**Three-jaw pneumatic parallel gripper**

**Who needs it**
- A rental firm hires out robot cells for handling round parts. Its grippers come back knocked, dry of grease and with unknown hours on them.
- It wants one size that centres a part, fits its present robots and fingers, and can be serviced in its own workshop.

**Goals**
- Payload 9 kg. At 6 bar, grip three times that weight with dry steel fingers (friction 0.15) touching 40 mm above the jaws.
- Still hold twice the payload if a customer lets the grease run out.
- Each jaw moves at least 9 mm, in 0.15 s or less.
- Bear 2,500 N pulling the three jaws away from the gripper.
- One million cycles between greasings.
- Change every air seal with jaws and fingers left on.

**Limits**
- Height 95 mm; 165 mm circle with the jaws open.
- Mass 3.5 kg, without fingers.
- Indoors, dry handling.

**Must fit**
- Robot adapter: three M6 bolts, put in from the finger side, and two 5 mm dowels, all on a 108 mm circle.
- Air: two G1/8 ports on one side; filtered, 3 to 7 bar, and it must bear 8 bar. The robot has the valve, exhaust throttles and a check valve that traps the air if supply fails.
- The firm's 4 mm round magnetic switches, to tell open from shut.
- Top fingers, up to 19 mm wide: M6, 6 mm dowel, M6 in line, 11 mm apart.
- End fingers: four M6, 19 x 10 mm.

**Volume and cost**
- 400 a year, at a factory cost under €550.
- We are a small machine shop that makes workholding. There is no money for dies or moulds, and one fitter builds each gripper alone at a bench.

# The design

**How much grip, and from what**

The payload weighs 9 x 9.81 = 88.3 N. Held three times over by three fingers at friction 0.15, it needs 3 x 88.3 / (3 x 0.15) = 589 N at each jaw. The contact sits 40 mm above the jaws, so they also want to tip in their guides, and that costs force.

Three small cylinders, one behind each jaw, would be the direct answer. Allowing a quarter for guide friction, each needs a bore of about 41 mm at 6 bar. They would still need a linkage to keep the jaws centred. One central piston that drives all three jaws centres them by itself, so I take that.

Between piston and jaws I choose a three-armed wedge with sloping T-shaped hooks, each in a matching slot in a jaw. Bell cranks would need pivots and pins at every jaw, all small contacts that loosen under knocks. A hook slides on broad faces and works both ways: up opens the jaws, down shuts them.

The hooks slope at 50 degrees to the jaws' travel. A 12 mm piston stroke then gives 12 / tan 50 = 10.1 mm at the jaw, and force is multiplied by 1.19. At 60 degrees the same stroke would give only 6.9 mm, too little.

With a bore of 80 and a rod of 16, closing at 6 bar gives 0.6 x π/4 x (80² − 16²) = 2,895 N. With grease nearly due (friction 0.15), the hooks pass on tan 41.5 / tan 50 = 0.74 of the ideal force. Tipping in the guides takes about another quarter. I estimate 0.57 overall, so each jaw grips with 2,895 x 0.57 x 1.19 / 3 = 656 N. A 70 mm bore would give 495 N and miss; a 45 degree slope would give about 550 N and miss too.

**Stacking it inside the height**

From the base up: the cap's inner face is at 7.5 mm, the piston is 15.5 high and rises 12 to a roof at 35. The wall with the rod's bush and seal ends at 48. The wedge is 14 high, also rises 12, and keeps 0.5 mm at both ends. That brings the body to 75 mm. A 7 mm plate on top makes 82.

The body is 120 across, which surrounds the given bolt circle. The bolts come from the finger side, so three pockets 14.5 wide run down to 40.5 above the base, and the plate is notched above them.

**Slides that survive a bad customer**

Ball guides would run with less friction, but knocks dent their tracks and they cost more. I use plain slides: hardened, ground steel jaws, 29.92 x 23.42 mm, in hard-anodised channels of 30 x 23.5. The coating takes up part of that 0.08 mm of play. The plate overhangs each jaw by 5.2 mm a side, and the fingers stand up through its 19.5 mm slots.

When shut, the finger's contact is about 58 mm above the middle of the engaged hook. At 656 N that is 38 N m, which alone means roughly 800 N near each end of the guided length; the hook's downward pull adds to this at the outer end and relieves the inner one. This is why the jaw is 53.5 long and the plate is hardened steel.

One jaw may meet the work first and take the whole pull. At 8 bar that is 3,860 N on the piston and 3,860 / cos 50 = 6,000 N square to the hook. Each side of the T-head carries 3,000 N at 2.45 mm from its neck. Over the 12 mm engaged when shut, and 4.97 mm thick, that bends it to about 150 MPa, with more in the corners. Case-hardened 16MnCr5 has a core that can take the 150 MPa and a skin that can slide. The neck's corners have no radius in the model yet: one must be drawn, and notch stress and fatigue worked out, before release.

The same case pushes the wedge sideways with 2,895 x 1.19 = 3,450 N at 6 bar. When shut, the force on the hook points almost at the middle of the rod's bush; when open, it passes about 6 mm above it. An 8 mm bush alone would then carry the whole push and about 21 N m of tipping as well. So the hub has three ground flats, 20 mm from the axis, which slide on lands of the body at the hooks' own height. The bronze bush guides the other end.

**Air, seals and switches**

The cylinder is bored straight into the body; a separate liner would add a part and two more seals. The body holds about half a litre of metal. In steel it would weigh nearly 4 kg and break the mass limit alone, so it is 7075-T6 aluminium.

At 100 mm/s the piston takes 0.12 s. Filling 5,027 mm² through a 3 mm airway then means about 71 m/s in the drilling, which is acceptable. A boss on each face of the piston keeps air space at both stops. The piston's O-ring stays between the two airways throughout its travel. In assembly it passes the lower one in a seat of 81.4 mm, wider than the mounted ring's 80.6, and a cone then squeezes it into the bore.

The rod's bush slips into the body and is held from the cylinder side, by a flange and three M3 countersunk screws set in thread locker. Pressed in, it would shut the rod seal in behind it, and a new seal would cost a full strip, a puller and a new bush. The flange, 40 across and 3 thick, lies flush in the roof and takes the piston's upper stop, so it adds no height. The screws see only the rod's drag. Even with the whole side push on the bush, that is 3,450 x 0.15 = 520 N at 6 bar, or about 170 N a screw. Their holes end 1.7 mm short of the wedge's pocket, so no air gets out there.

A bought ring magnet, in two halves, sits in a groove of the piston. Two grooves in the body hold the switches. Their upper halves are open to the side so that a switch drops in, and their lower halves are lipped so that it stays.

The cap is a thin flange with six M4 countersunk screws. A retaining ring would need a groove and a lip of body beneath it, and so more height. At 8 bar the cap sees 0.8 x π/4 x 81.4² = 4,160 N, about 690 N a screw.

**Making 400 a year without tools**

A cast body would save metal but needs a pattern or die that 400 a year can't repay. Body, piston and cap are turned from bar, then milled or drilled, and anodised. The jaws are milled from flat bar; an angle plate sets the hook slope, so ordinary cutters do the work. The wedge and rod are one piece, turned and milled. The plate starts as a laser-cut blank. Jaws, wedge and plate are hardened and ground only after milling. Screws, dowels, O-rings and magnets are bought.

**One fitter, two hands**

Built upright, three loose jaws would need holding. So the gripper is built upside down. The plate lies on its face. The wedge stands on its head, and each jaw slides down its hook. Lifted by the rod, the jaws sink about 13 mm along their hooks, meet at their inner corners and stay on. The wedge and jaws go onto the plate, and the body, with rod seal, bush and dowels already in, comes down over them. Piston, its screw and the cap follow. Then everything is turned over for the six M8 plate screws.

For service the gripper comes off the robot. The cap is jacked out by two M3 threads, and the piston is drawn by two more. With its screws out, the rod's bush is jacked out by three M3 threads in its flange and slides off over the rod's end, and the rod seal is picked out after it. Plate, jaws and fingers stay put. There are no cables inside; hoses and switch leads belong to the robot.

**Against the brief**

- Grip: 656 N calculated against 589, or 3.3 times the payload. The friction is an estimate and the margin is thin, so to be tested with the jaws both nearly shut and nearly open. If it falls short, hooks at 52 degrees would grip harder and still give 9.4 mm.
- Without grease: at friction 0.25 in hooks and guides, 965 x (tan 36 − 0.25) = 460 N a jaw, or 2.3 times the payload. At 0.3 it is only 1.8, a miss, and dry steel can reach that. This stays open: the slides need a dry-film coating or steeper hooks, and then a test.
- Jaw travel: met, 10.1 mm against 9. Time: 0.12 s at the intended speed against 0.15, without the start and the build-up of pressure; to be tested.
- Pull of 2,500 N: about 420 N on each M8 plate screw, against some 12 kN of preload; a proof pull is to be done.
- One million cycles between greasings: not shown. Each hook slides 31 km in that time; its wear has to be worked out, and the grease to be tested. If it runs out sooner, the slides need larger grease grooves.
- Seals with fingers on: met by the sizes. The piston, joint and cap seals come out with piston and cap. For the rod seal the bush comes out too: its 40 mm flange passes the 80 mm bore, and its 16 mm hole passes the 15.94 mm rod.
- Height 82 mm against 95, and a circle of 149 mm over the open jaws' corners against 165: met. Mass: about 3.1 kg from the parts' volumes, against 3.5; to be weighed.
- Adapter (three 6.6 mm holes for M6 and two 5 H7, on 108 mm), ports (two G1/8 on one side) and both finger patterns (M6, 6 H7, M6 at 11 mm; four M6 at 19 x 10 mm): met. Switches: they fit the grooves; telling open from shut is to be tested. Bearing 8 bar: to be proof-tested.
- Cost: not costed, so the €550 is open until machining times and bought parts are added up. Plain slides, the bore cut in the body, stock bar and bought hardware serve it.

I accept some weak spots. The jaws have no wipers, so chips and coolant must be kept away. There is no grip spring, so holding after an air failure depends on the robot's check valve. The piston has no wear band and relies on bush and flats to keep it off the bore. The lower port's drilling passes only 0.9 mm above the cap's recess.

design.py (build123d, millimetres) builds the pieces and their assembly, and ends with product, the parts list, where each made piece names the folder of its shop programs. Its other words: bodies: what moves as one, the first standing still; joins: how the copies of a body hold; joints: a tree, each at 0 in the pose drawn; flexible: thin and springy; stops: copies that meet at the end of a range; loops: pins that close a linkage; order: each copy with the way it comes from, and how far; show: about six seconds of the product at work; stands: false if it is held, hung or bolted down; mounted: what a wall, door or bench holds; along: threaded on before the wire is fixed; part_of: the larger machine; carries: the load of its use; yearly: how many are made in a year; spec: the ratings, loads, sizes and flows of such a product; drives: what moves each axis; tools: tool points with their payload.

FILE: design.py
"""Three-jaw pneumatic centring gripper: one piston, a wedge hook and three radial jaws, drawn closed."""

import math

from build123d import *


# Threads: major diameter, pitch, tap drill
M3 = (3, 0.5, 2.5)
M4 = (4, 0.7, 3.3)
M6 = (6, 1, 5)
M8 = (8, 1.25, 6.8)
G1_8 = (9.73, 0.907, 8.8)  # ISO 228
DRILL_POINT = 118
PITCHES_PAST_TAP = 3
REAM_STOCK, REAM_ROOM = 0.2, 1.5  # on the diameter; drilled depth past the reamer or wheel
PIN_PRESS = 0.02  # holes for pressed dowels are reamed this much under size
MOUTH = 0.3  # chamfer on tapped and reamed holes
EDGE = 0.3  # broken edges
LEAD = 0.5  # lead-in of pilots and pockets
SEAL_LEAD, SEAL_LEAD_RISE = 1, 0.45  # lead-in for the O-rings of cap and rod

# Motion
JAWS = 3
JAW_ANGLES = [k * 360 / JAWS for k in range(JAWS)]
BETWEEN_JAWS = 180 / JAWS
STROKE = 12  # of the piston
SLOPE = 50  # of the hooks, from the jaws' line of travel
HOOK_RISE = math.tan(math.radians(SLOPE))
JAW_STROKE = STROKE / HOOK_RISE
END_GAP = 0.5  # over and under the wedge at the ends of its stroke

# Body: its own +X runs through the front bolt pocket, between the ports
BODY_D, BODY_H = 120, 75
BODY_TURN = -BETWEEN_JAWS
CHANNEL_W, CHANNEL_H = 30, 23.5
CHANNEL_Z = BODY_H - CHANNEL_H
POCKET_W, POCKET_Z = 14.5, 40.5
MOUNT_R, MOUNT_HOLE_D = 54, 6.6  # three M6 bolts on a 108 pitch circle
BASE_DOWEL_D, BASE_DOWEL_DEPTH, BASE_DOWEL_ANGLES = 5, 8, (90, 270)  # 5 H7
PORT_OFFSET, OPEN_PORT_Z, CLOSE_PORT_Z = 10, 9, 32
PORTS = [(-PORT_OFFSET, OPEN_PORT_Z), (PORT_OFFSET, CLOSE_PORT_Z)]
PORT_FACE_D, PORT_FACE_X, PORT_MOUTH = 16, 57.5, 0.6
PORT_THREAD_DEPTH = 7.5  # G1/8 to ISO 228
AIRWAY_D, AIRWAY_DEPTH = 3, 21
SENSOR_YS, SENSOR_R = (-19.5, -25.3), 56.5  # C-slots for 4 mm round magnetic switches
SENSOR_D, SENSOR_NECK_W = 4.2, 3.2
SENSOR_MOUTH_W, SENSOR_MOUTH_RISE = 5.5, 3.3
SENSOR_LIP_Z, SENSOR_END_Z = 40.5, 68.8
SENSORS = [(math.sqrt(SENSOR_R**2 - y**2), y) for y in SENSOR_YS]

# Cylinder
BORE_D, ROOF_Z = 80, 35
SEAT_D, SEAT_END_Z = 81.4, 10.7  # the cap's seat takes in the lower airway, and is wider than the free piston seal
BORE_LEAD = 2.5  # 16 degree cone from the seat into the bore
ROD_D, ROD_PLAY, ROD_HOLE_D = 16, 0.06, 16.4
BUSH_D, BUSH_L, BUSH_PLAY, BUSH_SEAT_DEPTH = 23, 8, 0.05, 8.2  # play before the seat is anodised
BUSH_FLANGE_D, BUSH_FLANGE_T, BUSH_RECESS_D = 40, 3, 40.4  # flush with the roof, as the piston's upper stop
BUSH_FLANGE_Z = ROOF_Z + BUSH_FLANGE_T
BUSH_SCREW_R, BUSH_SCREW_L, BUSH_THREAD_DEPTH = 15, 8, 6  # blind, or the cylinder would leak into the wedge's pocket
BUSH_HOLE_D, BUSH_SINK_D = 3.4, 7
BUSH_SEAT_Z = ROOF_Z + BUSH_SEAT_DEPTH
ROD_SEAL, ROD_GLAND_D, ROD_GLAND_W = (16, 2.5), 20.4, 3.2  # slides, squeezed 11 percent

# Cap
CAP_RECESS_D, CAP_RECESS_DEPTH = 99.8, 3.7
CAP_D, CAP_FLANGE_T, CAP_T, CAP_PLAY = 99.5, 3.5, 7.3, 0.12
CAP_Z = CAP_RECESS_DEPTH - CAP_FLANGE_T
CAP_SEAL, CAP_GROOVE_D, CAP_GROOVE_Z, CAP_GROOVE_W = (78, 1.5), 79, 4.4, 2
CAP_SCREWS, CAP_SCREW_R, CAP_SCREW_START, CAP_SCREW_L = 6, 44.5, 30, 12
CAP_HOLE_D, CAP_SINK_D, CAP_THREAD_DEPTH = 4.5, 9.2, 10
CAP_PIN_D, CAP_PIN_L, CAP_PIN_WALL, CAP_PIN_SLOT = 3, 10, 0.6, 0.36  # ISO 8752, as fitted
CAP_PIN_DEPTH, CAP_PIN_HOLE_D = 7.5, 3.7
CAP_PIN_AT = (-CAP_SCREW_R, 0)
CAP_JACK_START = 60  # two M3 threads jack the cap out for a change of seals

# Piston, from the face of its lower boss
PISTON_Z = CAP_Z + CAP_T
PISTON_H = ROOF_Z - STROKE - PISTON_Z
PISTON_D = 79.5  # clear of the bore by twice what the bush and the wedge's guides let it stray
PISTON_CROWN_D, PISTON_BOSS_D = 77, 34
PISTON_UNDER, PISTON_OVER = 3, 14.7  # the two faces of the disc
PISTON_SEAL, PISTON_GROOVE_D, PISTON_GROOVE_W = (74, 3), 74.6, 3.6  # slides, squeezed 11 percent once the walls are anodised
PISTON_GROOVE_Z = SEAT_END_Z + BORE_LEAD - PISTON_Z
MAGNET_GROOVE_D, MAGNET_GROOVE_Z, MAGNET_GROOVE_W = 62.8, 10.5, 3.2
MAGNET_OD, MAGNET_ID, MAGNET_T, MAGNET_SPLIT = PISTON_CROWN_D, 63, 3, 0.6
ROD_SOCKET_DEPTH = 5
JOINT_SEAL, JOINT_GROOVE_D, JOINT_GROOVE_Z, JOINT_GROOVE_W = (16, 1.5), 18.3, 12, 2
PISTON_SCREW_L, PISTON_HOLE_D, PISTON_CBORE_D, PISTON_CBORE_DEPTH = 16, 8.4, 15, 5
PULLER_R, PULLER_DEPTH = 25, 5  # two blind M3 threads draw the piston out of the bore

# Wedge, from the underside of its head
WEDGE_H, ARM_L, ARM_W, ARM_FILLET, ARM_CORNER = 14, 34, 18, 6.5, 1
HUB_R = 24  # to the corners of the hexagon between the arms
GUIDE_R, GUIDE_CHAMFER = 20, 2  # three ground flats on the hub slide on the body's three lands
GUIDE_GAP = 0.04  # at each flat, before the land is anodised
WEDGE_Z = BODY_H - END_GAP - STROKE - WEDGE_H
ROD_L = WEDGE_Z - (PISTON_Z + PISTON_H - ROD_SOCKET_DEPTH)
ROD_THREAD_DEPTH, ROD_RELIEF_D, ROD_RELIEF_W = 14, 15.4, 1.5
HOOK_TOP_X = 24  # where the pushing face meets the wedge's top
HOOK_T, HOOK_PLAY, HOOK_NECK_W = 5, 0.03, 8.6
HOOK_LIP_T, HOOK_LIP_GAP, HOOK_SIDE_GAP = 5, 0.3, 0.2
HOOK_LEAD = 0.7  # taken off each sharp end of a hook's face, which leaves a lead-in
RELIEF_W, RELIEF_DEPTH, RELIEF_ROOT, RELIEF_CORNER = 4, 1.5, 0.5, 2.5  # the cuts that make these lead-ins
PULL_TOP_X = HOOK_TOP_X - HOOK_T / math.sin(math.radians(SLOPE))  # where the pulling faces meet the wedge's top
HEAD_RELIEF_AT = (PULL_TOP_X + HOOK_LEAD - RELIEF_W / 2, HOOK_NECK_W / 2 + RELIEF_W / 4)
CAVITY_Z = WEDGE_Z - END_GAP
CAVITY_W, CAVITY_REACH, CAVITY_CORNER = 20, 41, 5.5
LAND_R = GUIDE_R + GUIDE_GAP

# Jaw, from the middle of its end face's lower edge
JAW_PLAY = 0.08  # before the channel is anodised
JAW_W, JAW_H = CHANNEL_W - JAW_PLAY, CHANNEL_H - JAW_PLAY
JAW_END_X = 63
JAW_L = 53.5
FACE_HOLE_PITCH = (19, 10)  # four M6 for a finger on the end face
FACE_HOLE_Z = 9.7
TOP_HOLE_X, TOP_HOLE_PITCH = -5.5, 11  # M6, 6 H7 and M6 for a finger on top
TOP_THREAD_MOUTH = 0.6
FACE_THREAD_DEPTH, TOP_THREAD_DEPTH, FINGER_DOWEL_DEPTH = 12, 10, 8
TOP_THREADS = [(TOP_HOLE_X, 0), (TOP_HOLE_X - 2 * TOP_HOLE_PITCH, 0)]
FINGER_DOWEL_AT = (TOP_HOLE_X - TOP_HOLE_PITCH, 0)
JAW_Z = CHANNEL_Z + JAW_PLAY / 2
JAW_HOOK_AT = (HOOK_TOP_X - JAW_END_X, WEDGE_Z + WEDGE_H - JAW_Z)

# Lead-ins at the two ends of the jaw's T-slot
LIP_FOOT_X = PULL_TOP_X - JAW_END_X + JAW_HOOK_AT[1] / HOOK_RISE
LIP_RELIEF_X = LIP_FOOT_X - HOOK_LEAD + RELIEF_W / 2
ENTRY_X = JAW_HOOK_AT[0] - (JAW_H - JAW_HOOK_AT[1]) / HOOK_RISE + HOOK_LEAD
ENTRY_Z = (LIP_FOOT_X + JAW_L - HOOK_LEAD) * HOOK_RISE
ENTRY_W = ARM_W + 2 * (HOOK_SIDE_GAP + RELIEF_CORNER)

# Top plate
PLATE_T, PLATE_CHAMFER = 7, 0.8
SLOT_W, SLOT_END_X, SLOT_CORNER = 19.5, 25.5, 3
PLATE_SCREW_X, PLATE_SCREW_Y = 44, 22
PLATE_CBORE_D, PLATE_CBORE_DEPTH = 15, 4.5
PLATE_SCREW_L, PLATE_HOLE_D, PLATE_THREAD_DEPTH = 20, 9, 20
DOWEL_R, DOWEL_D = 37.5, 6
DOWEL_L, DOWEL_DEPTH, DOWEL_SLIP = 16, 11.5, 0.06
DOWEL_LEAD, DOWEL_LEAD_ANGLE, DOWEL_END_R = 1.2, 15, 0.48  # ISO 8734

# Screw heads: diameter, height, key, depth of the socket
BUTTON_HEAD, BUTTON_RIM, BUTTON_CROWN_D, BUTTON_DOME_R = (14, 4.4, 5, 2.6), 0.7, 6.6, 7.5  # ISO 7380 M8
SUNK_HEAD, SMALL_SUNK_HEAD = (8.96, 2.48, 2.5, 1.5), (6.72, 1.86, 2, 1.1)  # ISO 10642 M4 and M3

# Ratings, in newtons: on the piston when closing, and at each finger
WORK_BAR, MOST_BAR, FINGER_REACH = 6, 8, 40
EFFICIENCY = 0.57  # after the seals, and hooks and guides that are due for grease, with a friction of 0.15
BEST_EFFICIENCY = 0.67  # freshly greased, with a friction of 0.1
PAYLOAD_KG = 9  # dry steel fingers, with a friction of 0.15, hold three times its weight
MOST_AXIAL = 2500  # on the three jaws together
PULL_AREA = math.pi / 4 * (BORE_D**2 - ROD_D**2)
PULL, MOST_PULL = (round(PULL_AREA * bar / 10) for bar in (WORK_BAR, MOST_BAR))
GRIP, MOST_GRIP = (round(pull * HOOK_RISE / JAWS) for pull in (PULL * EFFICIENCY, MOST_PULL * BEST_EFFICIENCY))

ON_BASE = (Align.CENTER, Align.CENTER, Align.MIN)
HANGING = (Align.CENTER, Align.CENTER, Align.MAX)
OUTWARD = (Align.MIN, Align.CENTER)


def turned(x, y, angle):
    c, s = math.cos(math.radians(angle)), math.sin(math.radians(angle))
    return x * c - y * s, x * s + y * c


def plate_screws(turn=0):
    """The six plate screws, a pair astride each jaw."""
    return [turned(PLATE_SCREW_X, side * PLATE_SCREW_Y, a + turn) for a in JAW_ANGLES for side in (-1, 1)]


def cap_screws():
    return [turned(CAP_SCREW_R, 0, CAP_SCREW_START + k * 360 / CAP_SCREWS) for k in range(CAP_SCREWS)]


def cap_jacks():
    return [turned(CAP_SCREW_R, 0, CAP_JACK_START + a) for a in (0, 180)]


def bush_screws(turn=0):
    """The three screws of the rod bush or, turned half a pitch, its three jacking threads."""
    return [turned(BUSH_SCREW_R, 0, a + turn) for a in JAW_ANGLES]


def point_length(d):
    return d / 2 / math.tan(math.radians(DRILL_POINT / 2))


def tap_drill_depth(thread, depth):
    return depth + PITCHES_PAST_TAP * thread[1]


def half_section(points):
    """Half of a turned section, from (diameter, z) corners."""
    with BuildSketch(Plane.XZ) as section:
        with BuildLine():
            Polyline([(d / 2, z) for d, z in points], close=True)
        make_face()
    return section.sketch


def blind_hole(d, depth, drill_d, drill_depth, mouth=MOUTH):
    """A tapped, reamed or ground hole down from z = 0, with its chamfer and the end of its drilling."""
    with BuildPart() as hole:
        revolve(half_section([(0, 0), (d + 2 * mouth, 0), (d, -mouth), (d, -depth), (drill_d, -depth), (drill_d, -drill_depth),
                              (0, -drill_depth - point_length(drill_d))]), Axis.Z)
    return hole.part


def tapped_hole(thread, depth, mouth=MOUTH):
    return blind_hole(thread[0], depth, thread[2], tap_drill_depth(thread, depth), mouth)


def fitted_hole(d, depth, under=0):
    return blind_hole(d - under, depth, d - REAM_STOCK, depth + REAM_ROOM)


def drilled_hole(d, depth):
    with BuildPart() as hole:
        revolve(half_section([(0, 0), (d + 2 * MOUTH, 0), (d, -MOUTH), (d, -depth), (0, -depth - point_length(d))]), Axis.Z)
    return hole.part


def relief(outline, depth):
    """A recess down from z = 0, with a round root against cracks in the quench."""
    with BuildPart() as recess:
        extrude(outline, amount=-depth)
        fillet(recess.edges().group_by(Axis.Z)[0], RELIEF_ROOT)
    return recess.part


def hook_plane(x, z):
    """Square to a hook's slope at a point of its pushing face; its y points out of the wedge."""
    return Plane(origin=(x, 0, z), x_dir=(0, 1, 0), z_dir=(math.cos(math.radians(SLOPE)), 0, -math.sin(math.radians(SLOPE))))


def make_body():
    plate_thread, cap_thread, port_thread = tapped_hole(M8, PLATE_THREAD_DEPTH), tapped_hole(M4, CAP_THREAD_DEPTH), tapped_hole(G1_8, PORT_THREAD_DEPTH, PORT_MOUTH)
    dowel_hole, pin_hole = fitted_hole(DOWEL_D, DOWEL_DEPTH, PIN_PRESS), drilled_hole(CAP_PIN_D, CAP_PIN_DEPTH)
    base_dowel_hole, bush_thread = fitted_hole(BASE_DOWEL_D, BASE_DOWEL_DEPTH), tapped_hole(M3, BUSH_THREAD_DEPTH)
    with BuildPart() as body:
        # cap recess and seat, cylinder, bush seat, rod seal gland and rod hole
        revolve(half_section([
            (BODY_D, BODY_H), (BODY_D, EDGE), (BODY_D - 2 * EDGE, 0), (CAP_RECESS_D + 2 * EDGE, 0), (CAP_RECESS_D, EDGE), (CAP_RECESS_D, CAP_RECESS_DEPTH),
            (SEAT_D + 2 * SEAL_LEAD_RISE, CAP_RECESS_DEPTH), (SEAT_D, CAP_RECESS_DEPTH + SEAL_LEAD), (SEAT_D, SEAT_END_Z), (BORE_D, SEAT_END_Z + BORE_LEAD), (BORE_D, ROOF_Z),
            (BUSH_RECESS_D + 2 * EDGE, ROOF_Z), (BUSH_RECESS_D, ROOF_Z + EDGE), (BUSH_RECESS_D, BUSH_FLANGE_Z),
            (BUSH_D + 2 * LEAD, BUSH_FLANGE_Z), (BUSH_D, BUSH_FLANGE_Z + LEAD), (BUSH_D, BUSH_SEAT_Z), (ROD_GLAND_D + 2 * EDGE, BUSH_SEAT_Z), (ROD_GLAND_D, BUSH_SEAT_Z + EDGE),
            (ROD_GLAND_D, BUSH_SEAT_Z + ROD_GLAND_W), (ROD_HOLE_D, BUSH_SEAT_Z + ROD_GLAND_W), (ROD_HOLE_D, CAVITY_Z - LEAD),
            (ROD_HOLE_D + 2 * LEAD, CAVITY_Z), (ROD_HOLE_D + 2 * LEAD, BODY_H)]), Axis.Z)
        # jaw channels
        with BuildSketch(Plane.XY.offset(CHANNEL_Z)):
            with PolarLocations(0, JAWS, BETWEEN_JAWS):
                Rectangle(BODY_D, CHANNEL_W, align=OUTWARD)
        extrude(amount=CHANNEL_H, mode=Mode.SUBTRACT)
        # three-armed pocket for the wedge; between the channels it leaves three lands that guide it
        with BuildSketch(Plane.XY.offset(CAVITY_Z)):
            with PolarLocations(0, JAWS, BETWEEN_JAWS):
                RectangleRounded(CAVITY_REACH, CAVITY_W, CAVITY_CORNER, align=OUTWARD)
            RegularPolygon(LAND_R, JAWS, major_radius=False, rotation=BETWEEN_JAWS)
        extrude(amount=BODY_H, mode=Mode.SUBTRACT)
        # lead-in of channels and lands, and the broken edge at the plate's seam
        chamfer(body.edges().filter_by(GeomType.LINE).group_by(Axis.Z)[-1], EDGE)
        revolve(half_section([(BODY_D - 2 * EDGE, BODY_H), (BODY_D, BODY_H), (BODY_D, BODY_H - EDGE)]), Axis.Z, mode=Mode.SUBTRACT)
        # bolt pockets and mounting holes
        with BuildSketch(Plane.XY.offset(POCKET_Z)):
            with PolarLocations(MOUNT_R + POCKET_W, JAWS):
                SlotCenterToCenter(2 * POCKET_W, POCKET_W)
        extrude(amount=BODY_H, mode=Mode.SUBTRACT)
        with Locations(Plane.XY.offset(POCKET_Z)), PolarLocations(MOUNT_R, JAWS):
            CounterSinkHole(MOUNT_HOLE_D / 2, MOUNT_HOLE_D / 2 + MOUTH, counter_sink_angle=90)
        # holes for the plate
        with Locations(Plane.XY.offset(BODY_H)):
            with Locations(*plate_screws(BETWEEN_JAWS)):
                add(plate_thread, mode=Mode.SUBTRACT)
            with PolarLocations(DOWEL_R, JAWS):
                add(dowel_hole, mode=Mode.SUBTRACT)
        # holes for the cap and the host's dowels
        with Locations(*[(x, y, CAP_RECESS_DEPTH) for x, y in cap_screws()]):
            add(cap_thread, rotation=(180, 0, 0), mode=Mode.SUBTRACT)
        with Locations((*CAP_PIN_AT, CAP_RECESS_DEPTH)):
            add(pin_hole, rotation=(180, 0, 0), mode=Mode.SUBTRACT)
        with Locations(*[turned(MOUNT_R, 0, a) for a in BASE_DOWEL_ANGLES]):
            add(base_dowel_hole, rotation=(180, 0, 0), mode=Mode.SUBTRACT)
        # holes for the rod bush, up from its recess in the roof
        with Locations(*[(x, y, BUSH_FLANGE_Z) for x, y in bush_screws()]):
            add(bush_thread, rotation=(180, 0, 0), mode=Mode.SUBTRACT)
        # air ports
        with Locations(Plane.YZ.offset(PORT_FACE_X)), Locations(*PORTS):
            Cylinder(PORT_FACE_D / 2, PORT_FACE_D, align=ON_BASE, mode=Mode.SUBTRACT)
            add(port_thread, mode=Mode.SUBTRACT)
            Cylinder(AIRWAY_D / 2, AIRWAY_DEPTH, align=HANGING, mode=Mode.SUBTRACT)
        # sensor grooves: lipped below, open above so that a switch drops in
        for x, y in SENSORS:
            with Locations((x, y)):
                Cylinder(SENSOR_D / 2, SENSOR_END_Z, align=ON_BASE, mode=Mode.SUBTRACT)
            with Locations((x, y, SENSOR_END_Z)):
                Sphere(SENSOR_D / 2, mode=Mode.SUBTRACT)
            for width, rise, start in ((SENSOR_NECK_W, 0, -SENSOR_D), (SENSOR_D, 0, SENSOR_LIP_Z), (SENSOR_MOUTH_W, SENSOR_MOUTH_RISE, -SENSOR_D)):
                with BuildSketch(Plane.YZ.offset(x + rise)):
                    with Locations((y, (start + SENSOR_END_Z) / 2)):
                        SlotCenterToCenter(SENSOR_END_Z - start, width, rotation=90)
                extrude(amount=BODY_D / 2, mode=Mode.SUBTRACT)
    return body.part


def make_top_plate():
    with BuildPart() as plate:
        Cylinder(BODY_D / 2, PLATE_T, align=ON_BASE)
        chamfer(plate.edges().sort_by(Axis.Z)[-1], PLATE_CHAMFER)
        # finger slots over the jaws, notches over the bolt pockets
        with BuildSketch():
            with PolarLocations(SLOT_END_X, JAWS):
                RectangleRounded(BODY_D / 2, SLOT_W, SLOT_CORNER, align=OUTWARD)
            with PolarLocations(MOUNT_R + POCKET_W, JAWS, BETWEEN_JAWS):
                SlotCenterToCenter(2 * POCKET_W, POCKET_W)
        extrude(amount=PLATE_T, mode=Mode.SUBTRACT)
        with Locations(Plane.XY.offset(PLATE_T)), Locations(*plate_screws()):
            CounterBoreHole(PLATE_HOLE_D / 2, PLATE_CBORE_D / 2, PLATE_CBORE_DEPTH)
            Cone(PLATE_CBORE_D / 2 - EDGE, PLATE_CBORE_D / 2 + EDGE, 2 * EDGE, align=HANGING, mode=Mode.SUBTRACT)
        # dowel holes, with their lead-in underneath
        with PolarLocations(DOWEL_R, JAWS, BETWEEN_JAWS):
            Hole((DOWEL_D + DOWEL_SLIP) / 2)
            Cone(DOWEL_D / 2 + MOUTH, DOWEL_D / 2 - MOUTH, 2 * MOUTH, align=ON_BASE, mode=Mode.SUBTRACT)
    return plate.part


def make_jaw():
    face_thread, top_thread = tapped_hole(M6, FACE_THREAD_DEPTH), tapped_hole(M6, TOP_THREAD_DEPTH, TOP_THREAD_MOUTH)
    dowel_hole = fitted_hole(DOWEL_D, FINGER_DOWEL_DEPTH)
    entry = relief(RectangleRounded(ENTRY_W, ENTRY_W, RELIEF_CORNER, align=(Align.MAX, Align.CENTER)), JAW_H - ENTRY_Z)
    lip_relief = relief(Rectangle(RELIEF_W, 2 * JAW_W), RELIEF_DEPTH)
    with BuildPart() as jaw:
        Box(JAW_L, JAW_W, JAW_H, align=(Align.MAX, Align.CENTER, Align.MIN))
        chamfer(jaw.edges() - jaw.edges().filter_by(Axis.Z).group_by(Axis.X)[0], EDGE)
        # sloping inner end with the T-slot for the wedge
        with BuildSketch(hook_plane(*JAW_HOOK_AT)):
            Rectangle(ARM_W + 2 * HOOK_SIDE_GAP, HOOK_T, align=(Align.CENTER, Align.MAX))
            Rectangle(HOOK_NECK_W + 2 * HOOK_SIDE_GAP, HOOK_T + HOOK_LIP_T, align=(Align.CENTER, Align.MAX))
            with Locations((0, -HOOK_T - HOOK_LIP_T)):
                Rectangle(2 * JAW_W, JAW_H, align=(Align.CENTER, Align.MAX))
        extrude(amount=JAW_L, both=True, mode=Mode.SUBTRACT)
        # lead-ins: a recess where the hook enters, and a groove across the lips' feet that also holds grease
        with Locations((ENTRY_X, 0, JAW_H)):
            add(entry, mode=Mode.SUBTRACT)
        with Locations((LIP_RELIEF_X, 0)):
            add(lip_relief, rotation=(180, 0, 0), mode=Mode.SUBTRACT)
        # finger holes in the end face and the top
        with Locations(Plane.YZ), Locations((0, FACE_HOLE_Z)), GridLocations(*FACE_HOLE_PITCH, 2, 2):
            add(face_thread, mode=Mode.SUBTRACT)
        with Locations(Plane.XY.offset(JAW_H)):
            with Locations(*TOP_THREADS):
                add(top_thread, mode=Mode.SUBTRACT)
            with Locations(FINGER_DOWEL_AT):
                add(dowel_hole, mode=Mode.SUBTRACT)
    return jaw.part


def make_wedge():
    rod_thread, rod_d = tapped_hole(M8, ROD_THREAD_DEPTH), ROD_D - ROD_PLAY
    head_relief = relief(SlotOverall(ARM_W, RELIEF_W, rotation=90), RELIEF_DEPTH)
    relief_x, relief_y = HEAD_RELIEF_AT
    with BuildPart() as wedge:
        # three arms on a hub with three guiding flats, led in all round the underside
        with BuildSketch() as star:
            with PolarLocations(0, JAWS):
                Rectangle(ARM_L, ARM_W, align=OUTWARD)
            chamfer(star.vertices().sort_by_distance((0, 0, 0))[-2 * JAWS:], ARM_CORNER)
            RegularPolygon(HUB_R, 2 * JAWS)
            fillet(star.vertices().sort_by_distance((0, 0, 0))[:2 * JAWS], ARM_FILLET)
            with PolarLocations(GUIDE_R, JAWS, BETWEEN_JAWS):
                Rectangle(HUB_R, ARM_W, align=OUTWARD, mode=Mode.SUBTRACT)
        extrude(amount=WEDGE_H)
        chamfer(wedge.edges().group_by(Axis.Z)[0], LEAD)
        # lead-ins at the upper ends of the flats and of the pulling faces
        for angle in JAW_ANGLES:
            with BuildSketch(Plane.XZ.rotated((0, 0, angle + BETWEEN_JAWS))):
                Polygon((GUIDE_R - GUIDE_CHAMFER, WEDGE_H), (GUIDE_R, WEDGE_H - GUIDE_CHAMFER), (GUIDE_R, WEDGE_H), align=None)
            extrude(amount=ARM_W / 2, both=True, mode=Mode.SUBTRACT)
        with PolarLocations(relief_x, JAWS), Locations((0, 0, WEDGE_H)), GridLocations(0, 2 * relief_y + ARM_W - RELIEF_W, 1, 2):
            add(head_relief, mode=Mode.SUBTRACT)
        # on each arm the sloping face, a groove a side for the jaw's lips, room for its cheeks, and four broken edges
        for angle in JAW_ANGLES:
            with BuildSketch(Rot(Z=angle) * hook_plane(HOOK_TOP_X, WEDGE_H).location):
                with Locations((0, -HOOK_PLAY / 2)):
                    Rectangle(2 * ARM_W, WEDGE_H, align=(Align.CENTER, Align.MIN))
                with Locations((0, -HOOK_T + HOOK_PLAY / 2)), GridLocations(HOOK_NECK_W + ARM_W, 0, 2, 1):
                    Rectangle(ARM_W, HOOK_LIP_T + HOOK_LIP_GAP, align=(Align.CENTER, Align.MAX))
                with GridLocations(2 * ARM_W, 0, 2, 1):
                    Rectangle(ARM_W, HOOK_T, align=(Align.CENTER, Align.MAX))
                with Locations((0, -HOOK_T / 2)), GridLocations(ARM_W, HOOK_T - HOOK_PLAY, 2, 2):
                    RegularPolygon(EDGE, 4)
            extrude(amount=ARM_L, both=True, mode=Mode.SUBTRACT)
        # rod, with a grinding relief under the head
        revolve(half_section([(0, 0), (ROD_RELIEF_D, 0), (ROD_RELIEF_D, -ROD_RELIEF_W), (rod_d, -ROD_RELIEF_W), (rod_d, SEAL_LEAD - ROD_L),
                              (rod_d - 2 * SEAL_LEAD_RISE, -ROD_L), (0, -ROD_L)]), Axis.Z)
        with Locations((0, 0, -ROD_L)):
            add(rod_thread, rotation=(180, 0, 0), mode=Mode.SUBTRACT)
    return wedge.part


def groove(outer_d, root_d, z, width):
    with BuildSketch(Plane.XZ) as section:
        with Locations(((outer_d + root_d) / 4, z + width / 2)):
            Rectangle(abs(outer_d - root_d) / 2, width)
    return section.sketch


def make_piston():
    crown_z, socket_z = MAGNET_GROOVE_Z + MAGNET_GROOVE_W, PISTON_H - ROD_SOCKET_DEPTH
    puller_thread = tapped_hole(M3, PULLER_DEPTH)
    with BuildPart() as piston:
        # disc with a stop boss on each face; the narrow crown and magnet leave the upper airway open
        revolve(half_section([
            (PISTON_CBORE_D + 2 * EDGE, 0), (PISTON_BOSS_D - 2 * EDGE, 0), (PISTON_BOSS_D, EDGE), (PISTON_BOSS_D, PISTON_UNDER),
            (PISTON_D - 2 * LEAD, PISTON_UNDER), (PISTON_D, PISTON_UNDER + LEAD), (PISTON_D, crown_z), (PISTON_CROWN_D, crown_z),
            (PISTON_CROWN_D, PISTON_OVER - EDGE), (PISTON_CROWN_D - 2 * EDGE, PISTON_OVER), (PISTON_BOSS_D, PISTON_OVER),
            (PISTON_BOSS_D, PISTON_H - EDGE), (PISTON_BOSS_D - 2 * EDGE, PISTON_H), (ROD_D + 2 * LEAD, PISTON_H), (ROD_D, PISTON_H - LEAD),
            (ROD_D, socket_z), (PISTON_HOLE_D, socket_z), (PISTON_HOLE_D, PISTON_CBORE_DEPTH), (PISTON_CBORE_D, PISTON_CBORE_DEPTH), (PISTON_CBORE_D, EDGE)]), Axis.Z)
        revolve(groove(BORE_D, PISTON_GROOVE_D, PISTON_GROOVE_Z, PISTON_GROOVE_W), Axis.Z, mode=Mode.SUBTRACT)
        revolve(groove(BORE_D, MAGNET_GROOVE_D, MAGNET_GROOVE_Z, MAGNET_GROOVE_W), Axis.Z, mode=Mode.SUBTRACT)
        revolve(groove(PISTON_HOLE_D, JOINT_GROOVE_D, JOINT_GROOVE_Z, JOINT_GROOVE_W), Axis.Z, mode=Mode.SUBTRACT)
        with Locations(Plane.XY.offset(PISTON_UNDER)), PolarLocations(PULLER_R, 2):
            add(puller_thread, rotation=(180, 0, 0), mode=Mode.SUBTRACT)
    return piston.part


def make_cap():
    spigot_d = SEAT_D - CAP_PLAY
    with BuildPart() as cap:
        revolve(half_section([(0, 0), (CAP_D - 2 * EDGE, 0), (CAP_D, EDGE), (CAP_D, CAP_FLANGE_T - LEAD), (CAP_D - 2 * LEAD, CAP_FLANGE_T),
                              (spigot_d, CAP_FLANGE_T), (spigot_d, CAP_T - EDGE), (spigot_d - 2 * EDGE, CAP_T), (0, CAP_T)]), Axis.Z)
        revolve(groove(SEAT_D, CAP_GROOVE_D, CAP_GROOVE_Z, CAP_GROOVE_W), Axis.Z, mode=Mode.SUBTRACT)
        with Locations(*[Location((x, y, 0), (180, 0, 0)) for x, y in cap_screws()]):
            CounterSinkHole(CAP_HOLE_D / 2, CAP_SINK_D / 2, counter_sink_angle=90)
        with Locations(CAP_PIN_AT):
            Hole(CAP_PIN_HOLE_D / 2)
        with Locations(*[Location((x, y, 0), (180, 0, 0)) for x, y in cap_jacks()]):
            CounterSinkHole(M3[0] / 2, M3[0] / 2 + MOUTH, counter_sink_angle=90)
    return cap.part


def make_rod_bush():
    outer, bore = BUSH_D - BUSH_PLAY, ROD_D
    with BuildPart() as bush:
        revolve(half_section([(bore + 2 * EDGE, 0), (BUSH_FLANGE_D - 2 * EDGE, 0), (BUSH_FLANGE_D, EDGE), (BUSH_FLANGE_D, BUSH_FLANGE_T - EDGE),
                              (BUSH_FLANGE_D - 2 * EDGE, BUSH_FLANGE_T), (outer, BUSH_FLANGE_T), (outer, BUSH_L - LEAD), (outer - 2 * LEAD, BUSH_L),
                              (bore + 2 * EDGE, BUSH_L), (bore, BUSH_L - EDGE), (bore, EDGE)]), Axis.Z)
        with Locations(*[Location((x, y, 0), (180, 0, 0)) for x, y in bush_screws()]):
            CounterSinkHole(BUSH_HOLE_D / 2, BUSH_SINK_D / 2, counter_sink_angle=90)
        # three M3 threads jack the bush out for a change of the rod seal
        with Locations(*[Location((x, y, 0), (180, 0, 0)) for x, y in bush_screws(BETWEEN_JAWS)]):
            CounterSinkHole(M3[0] / 2, M3[0] / 2 + MOUTH, counter_sink_angle=90)
    return bush.part


def make_magnet_half():
    with BuildPart() as magnet:
        with BuildSketch():
            Circle(MAGNET_OD / 2)
            Circle(MAGNET_ID / 2, mode=Mode.SUBTRACT)
            split(bisect_by=Plane.YZ.offset(MAGNET_SPLIT / 2))
        extrude(amount=MAGNET_T)
    return magnet.part


def o_ring(bore, cord):
    with BuildPart() as ring:
        Torus((bore + cord) / 2, cord / 2)
    return ring.part


def make_piston_seal():
    return o_ring(*PISTON_SEAL)


def make_rod_seal():
    return o_ring(*ROD_SEAL)


def make_joint_seal():
    return o_ring(*JOINT_SEAL)


def make_cap_seal():
    cord = CAP_SEAL[1]
    return o_ring(SEAT_D - 2 * cord, cord)  # stretched into its groove


def make_plate_dowel():
    tip_d = DOWEL_D - 2 * DOWEL_LEAD * math.tan(math.radians(DOWEL_LEAD_ANGLE))
    with BuildPart() as pin:
        revolve(half_section([(0, 0), (tip_d, 0), (DOWEL_D, DOWEL_LEAD), (DOWEL_D, DOWEL_L), (0, DOWEL_L)]), Axis.Z)
        fillet(pin.edges().sort_by(Axis.Z)[-1], DOWEL_END_R)
    return pin.part


def make_cap_pin():
    bore, tip_d = CAP_PIN_D - 2 * CAP_PIN_WALL, CAP_PIN_D - CAP_PIN_WALL
    with BuildPart() as pin:
        revolve(half_section([(bore, 0), (tip_d, 0), (CAP_PIN_D, CAP_PIN_WALL), (CAP_PIN_D, CAP_PIN_L - CAP_PIN_WALL), (tip_d, CAP_PIN_L), (bore, CAP_PIN_L)]), Axis.Z)
        Box(CAP_PIN_D, CAP_PIN_SLOT, CAP_PIN_L, align=(Align.MIN, Align.CENTER, Align.MIN), mode=Mode.SUBTRACT)
    return pin.part


def socket_screw(head, d, length, key, key_depth):
    """A screw under a head given as a half section, with its hexagon socket."""
    top = head.bounding_box().max.Z
    with BuildPart() as screw:
        Cylinder(d / 2, length, align=HANGING)
        chamfer(screw.edges().sort_by(Axis.Z)[0], d / 12)
        revolve(head, Axis.Z)
        with BuildSketch(Plane.XY.offset(top)):
            RegularPolygon(key / 2, 6, major_radius=False)
        extrude(amount=-key_depth, mode=Mode.SUBTRACT)
    return screw.part


def button_screw(length):
    d, height, key, key_depth = BUTTON_HEAD
    with BuildSketch(Plane.XZ) as head:
        with BuildLine():
            Polyline((BUTTON_CROWN_D / 2, height), (0, height), (0, 0), (d / 2, 0), (d / 2, BUTTON_RIM))
            RadiusArc((BUTTON_CROWN_D / 2, height), (d / 2, BUTTON_RIM), BUTTON_DOME_R)
        make_face()
    return socket_screw(head.sketch, M8[0], length, key, key_depth)


def make_plate_screw():
    return button_screw(PLATE_SCREW_L)


def make_piston_screw():
    return button_screw(PISTON_SCREW_L)


def sunk_screw(head, screw_d, length):
    d, height, key, key_depth = head
    return socket_screw(half_section([(0, 0), (d, 0), (screw_d, -height), (0, -height)]), screw_d, length, key, key_depth)


def make_cap_screw():
    return sunk_screw(SUNK_HEAD, M4[0], CAP_SCREW_L)


def make_bush_screw():
    return sunk_screw(SMALL_SUNK_HEAD, M3[0], BUSH_SCREW_L)


if __name__ == "__main__":
    jaw, magnet_half, plate_screw, cap_screw, dowel = make_jaw(), make_magnet_half(), make_plate_screw(), make_cap_screw(), make_plate_dowel()
    bush_screw = make_bush_screw()
    on_body = Rot(Z=BODY_TURN)
    assembly = Compound(children=[
        on_body * make_body(),  # Body-1
        Location((0, 0, BODY_H)) * make_top_plate(),  # Top plate-1
        *[Location((x, y, BODY_H + PLATE_T - PLATE_CBORE_DEPTH)) * plate_screw for x, y in plate_screws()],  # Plate screw
        *[Location((*turned(DOWEL_R, 0, a + BETWEEN_JAWS), BODY_H - DOWEL_DEPTH)) * dowel for a in JAW_ANGLES],  # Plate dowel
        *[Rot(Z=a) * Location((JAW_END_X, 0, JAW_Z)) * jaw for a in JAW_ANGLES],  # Jaw
        Location((0, 0, WEDGE_Z)) * make_wedge(),  # Wedge-1
        on_body * Location((0, 0, ROOF_Z)) * make_rod_bush(),  # Rod bush-1
        *[on_body * Location((x, y, ROOF_Z + (BUSH_SINK_D - SMALL_SUNK_HEAD[0]) / 2), (180, 0, 0)) * bush_screw for x, y in bush_screws()],  # Bush screw
        Location((0, 0, BUSH_SEAT_Z + ROD_GLAND_W / 2)) * make_rod_seal(),  # Rod seal-1
        Location((0, 0, PISTON_Z)) * make_piston(),  # Piston-1
        Location((0, 0, PISTON_Z + PISTON_GROOVE_Z + PISTON_GROOVE_W / 2)) * make_piston_seal(),  # Piston seal-1
        Location((0, 0, PISTON_Z + JOINT_GROOVE_Z + JOINT_GROOVE_W / 2)) * make_joint_seal(),  # Joint seal-1
        *[Location((0, 0, PISTON_Z + MAGNET_GROOVE_Z + (MAGNET_GROOVE_W - MAGNET_T) / 2), (0, 0, BODY_TURN + a)) * magnet_half for a in (0, 180)],  # Magnet half
        Location((0, 0, PISTON_Z + PISTON_CBORE_DEPTH), (180, 0, 0)) * make_piston_screw(),  # Piston screw-1
        on_body * Location((0, 0, CAP_Z)) * make_cap(),  # Cap-1
        Location((0, 0, CAP_Z + CAP_GROOVE_Z + CAP_GROOVE_W / 2)) * make_cap_seal(),  # Cap seal-1
        on_body * Location((*CAP_PIN_AT, CAP_RECESS_DEPTH + CAP_PIN_DEPTH), (180, 0, 0)) * make_cap_pin(),  # Cap pin-1
        *[on_body * Location((x, y, CAP_Z + (CAP_SINK_D - SUNK_HEAD[0]) / 2), (180, 0, 0)) * cap_screw for x, y in cap_screws()],  # Cap screw
    ])


def copies(name, count):
    return [f"{name}-{k + 1}" for k in range(count)]


def nitrile(size):
    return {"bought": f"ORING {size[0]}x{size[1]}", "material": "rubber NBR", "finish": "black rubber"}


def at(x, y, z, angle):
    return [*turned(x, y, angle), z]


UP, DOWN = [0, 0, 1], [0, 0, -1]
SLOPE_X, SLOPE_Z = math.cos(math.radians(SLOPE)), math.sin(math.radians(SLOPE))
NUMBERED_JAWS = list(enumerate(JAW_ANGLES, 1))
FINGER_TIP = [JAW_END_X + FINGER_DOWEL_AT[0], 0, BODY_H + FINGER_REACH]

product = {
    "name": "Three-jaw pneumatic parallel gripper",
    "yearly": 400,
    "part_of": "robot arm",
    "stands": False,
    "mounted": ["Body-1"],
    "pieces": {
        "Body": {"folder": "body", "material": "aluminium 7075-T6", "finish": "#dad7b4 anodised aluminium"},
        "Top plate": {"folder": "top_plate", "material": "alloy steel 42CrMo4", "finish": "#d4d3d2 ground steel"},
        "Jaw": {"folder": "jaw", "material": "case-hardening steel 16MnCr5", "finish": "#c4c2c0 ground steel"},
        "Wedge": {"folder": "wedge", "material": "case-hardening steel 16MnCr5", "finish": "oiled ground steel"},
        "Piston": {"folder": "piston", "material": "aluminium 7075-T6", "finish": "grey anodised aluminium"},
        "Cap": {"folder": "cap", "material": "aluminium 7075-T6", "finish": "#dad7b4 anodised aluminium"},
        "Rod bush": {"folder": "rod_bush", "material": "phosphor bronze", "finish": "bronze"},
        "Magnet half": {"bought": f"piston ring magnet {MAGNET_OD} x {MAGNET_ID} x {MAGNET_T}, half, magnetised along", "material": "bonded neodymium", "finish": "dark grey plastic", "grams": 14},
        "Piston seal": nitrile(PISTON_SEAL),
        "Rod seal": nitrile(ROD_SEAL),
        "Joint seal": nitrile(JOINT_SEAL),
        "Cap seal": nitrile(CAP_SEAL),
        "Plate screw": {"bought": f"ISO7380 M8x{PLATE_SCREW_L}", "finish": "#85838a steel"},  # class 10.9, 20 N m
        "Piston screw": {"bought": f"ISO7380 M8x{PISTON_SCREW_L}", "finish": "blackened steel"},  # class 10.9, 20 N m
        "Cap screw": {"bought": f"ISO10642 M4x{CAP_SCREW_L}", "finish": "blackened steel"},  # class 10.9, 2.5 N m
        "Bush screw": {"bought": f"ISO10642 M3x{BUSH_SCREW_L}", "finish": "blackened steel"},  # class 10.9, 1 N m, in thread locker
        "Plate dowel": {"bought": f"hardened dowel pin {DOWEL_D} m6 x {DOWEL_L}, steel, ISO 8734", "material": "hardened steel, 60 HRC", "finish": "ground steel", "grams": 3.55},
        "Cap pin": {"bought": f"slotted spring pin ISO 8752 {CAP_PIN_D} x {CAP_PIN_L}, heavy duty, 6.32 kN", "material": "spring steel", "finish": "oiled spring steel", "grams": 0.33, "flexible": True},
    },
    "bodies": {
        "housing": ["Body-1"],
        "plunger": ["Wedge-1", "Piston-1", "Piston screw-1", "Piston seal-1", "Joint seal-1", *copies("Magnet half", 2)],
        **{f"jaw {n}": [f"Jaw-{n}"] for n, _ in NUMBERED_JAWS},
    },
    "joins": [
        ["Cap pin-1", "Body-1", "press"],
        *[[pin, "Body-1", "press"] for pin in copies("Plate dowel", JAWS)],
        *[[half, "Piston-1", "glue"] for half in copies("Magnet half", 2)],
    ],
    "joints": [
        {"name": "piston", "type": "slide", "on": "housing", "moves": "plunger", "at": [0, 0, ROOF_Z], "axis": UP, "range": [0, STROKE]},
        *[{"name": f"jaw {n}", "type": "slide", "on": "housing", "moves": f"jaw {n}", "at": at(CAVITY_REACH, 0, JAW_Z + JAW_H / 2, a), "axis": at(1, 0, 0, a), "range": [0, JAW_STROKE]}
          for n, a in NUMBERED_JAWS],
    ],
    "loops": [{"between": [f"jaw {n}", "plunger"], "type": "slot", "at": at(HOOK_TOP_X, 0, WEDGE_Z + WEDGE_H - HOOK_T / 2 / SLOPE_X, a),
               "axis": at(0, 1, 0, a), "along": at(SLOPE_X, 0, -SLOPE_Z, a)} for n, a in NUMBERED_JAWS],
    "stops": [{"joint": "piston", "at": 0, "between": ["Piston-1", "Cap-1"]}, {"joint": "piston", "at": STROKE, "between": ["Piston-1", "Rod bush-1"]}],
    # Supply: filtered air, 3 to 7 bar, from a four-way valve on the host; the lower port opens the jaws and the upper one closes them.
    # The host's exhaust throttles set the speed, and its check valve keeps the grip if the supply fails.
    # There are no electrics: the host's 24 V magnetic switches go into the two grooves and read the piston's magnet.
    "drives": [{"joint": "piston", "by": ["Body-1", "Piston-1"], "rated": PULL, "peak": MOST_PULL, "speed": 100}],
    "tools": [{"on": "Jaw-1", "at": FINGER_TIP, "payload_kg": PAYLOAD_KG}],
    "carries": [{"on": copies("Jaw", JAWS), "newtons": round(PAYLOAD_KG * 9.81)}],
    # The gripper is built upside down on its top plate. The wedge stands on its head, and each jaw slides down its hook onto the bench;
    # lifted by the rod, the jaws sink against each other and stay on. The body comes down over them; all is turned over for the plate screws.
    "order": [
        {"put": ["Top plate-1"]},
        {"group": "wedge and jaws", "steps": [
            {"put": ["Wedge-1"]},
            *[{"put": [f"Jaw-{n}"], "from": at(SLOPE_X, 0, -SLOPE_Z, a), "travel": 50} for n, a in NUMBERED_JAWS]]},
        {"put": ["@wedge and jaws"], "from": DOWN, "travel": 15},
        {"group": "body", "steps": [
            {"put": ["Body-1"]},
            {"put": ["Rod seal-1"], "from": DOWN, "travel": 50},
            {"put": ["Rod bush-1"], "from": DOWN, "travel": 50},
            {"put": copies("Bush screw", JAWS), "from": DOWN, "travel": 50},
            {"put": ["Cap pin-1"], "from": DOWN, "travel": 15},
            {"put": copies("Plate dowel", JAWS), "from": UP, "travel": 20}]},
        {"put": ["@body"], "from": DOWN, "travel": 65},
        {"group": "piston", "steps": [
            {"put": ["Piston-1"]},
            *[{"put": [half], "from": at(1, 0, 0, BODY_TURN + a), "travel": 45} for half, a in zip(copies("Magnet half", 2), (0, 180))],
            {"put": ["Piston seal-1"], "from": DOWN, "travel": 15},
            {"put": ["Joint seal-1"], "from": UP, "travel": 10}]},
        {"put": ["@piston"], "from": DOWN, "travel": 35},
        {"put": ["Piston screw-1"], "from": DOWN, "travel": 40},
        {"group": "cap", "steps": [{"put": ["Cap-1"]}, {"put": ["Cap seal-1"], "from": UP, "travel": 10}]},
        {"put": ["@cap"], "from": DOWN, "travel": 15},
        {"put": copies("Cap screw", CAP_SCREWS), "from": DOWN, "travel": 20},
        {"put": copies("Plate screw", 2 * JAWS), "from": UP, "travel": 30},
    ],
    "show": [{"move": {"piston": end}, "seconds": seconds} for seconds in (1.5, 1, 0.5) for end in (STROKE, 0)],
    "spec": {
        "grams": 3100,
        "size": [None, None, BODY_H + PLATE_T],
        "mates": [["Body-1", "G1/8"], ["Body-1", f"PCD {2 * MOUNT_R}"], ["Jaw-1", "M6"]],
        "work": [{"drive": "piston", "by": "fluid", "out": "jaw 1", "travel": JAW_STROKE, "newtons": GRIP, "rated": PULL}],
        "loads": [{"in": "Body-1", "bar": MOST_BAR}, {"in": "Cap-1", "bar": MOST_BAR},
                  {"on": "Jaw-1", "newtons": MOST_GRIP, "way": [1, 0, 0], "at": FINGER_TIP},
                  {"on": "Jaw-1", "newtons": round(MOST_AXIAL / JAWS), "way": UP, "at": FINGER_TIP}],
        # Each port fills a closed room beside the piston and empties it the same way; "out" is that room
        "flows": [{"of": "air", "bar": WORK_BAR, "bore": AIRWAY_D, "in": at(PORT_FACE_X - 2, y, z, BODY_TURN), "out": at(BORE_D / 2 - 4, y, room_z, BODY_TURN)}
                  for (y, z), room_z in zip(PORTS, (PISTON_Z + PISTON_UNDER / 2, ROOF_Z - 1))],
    },
}
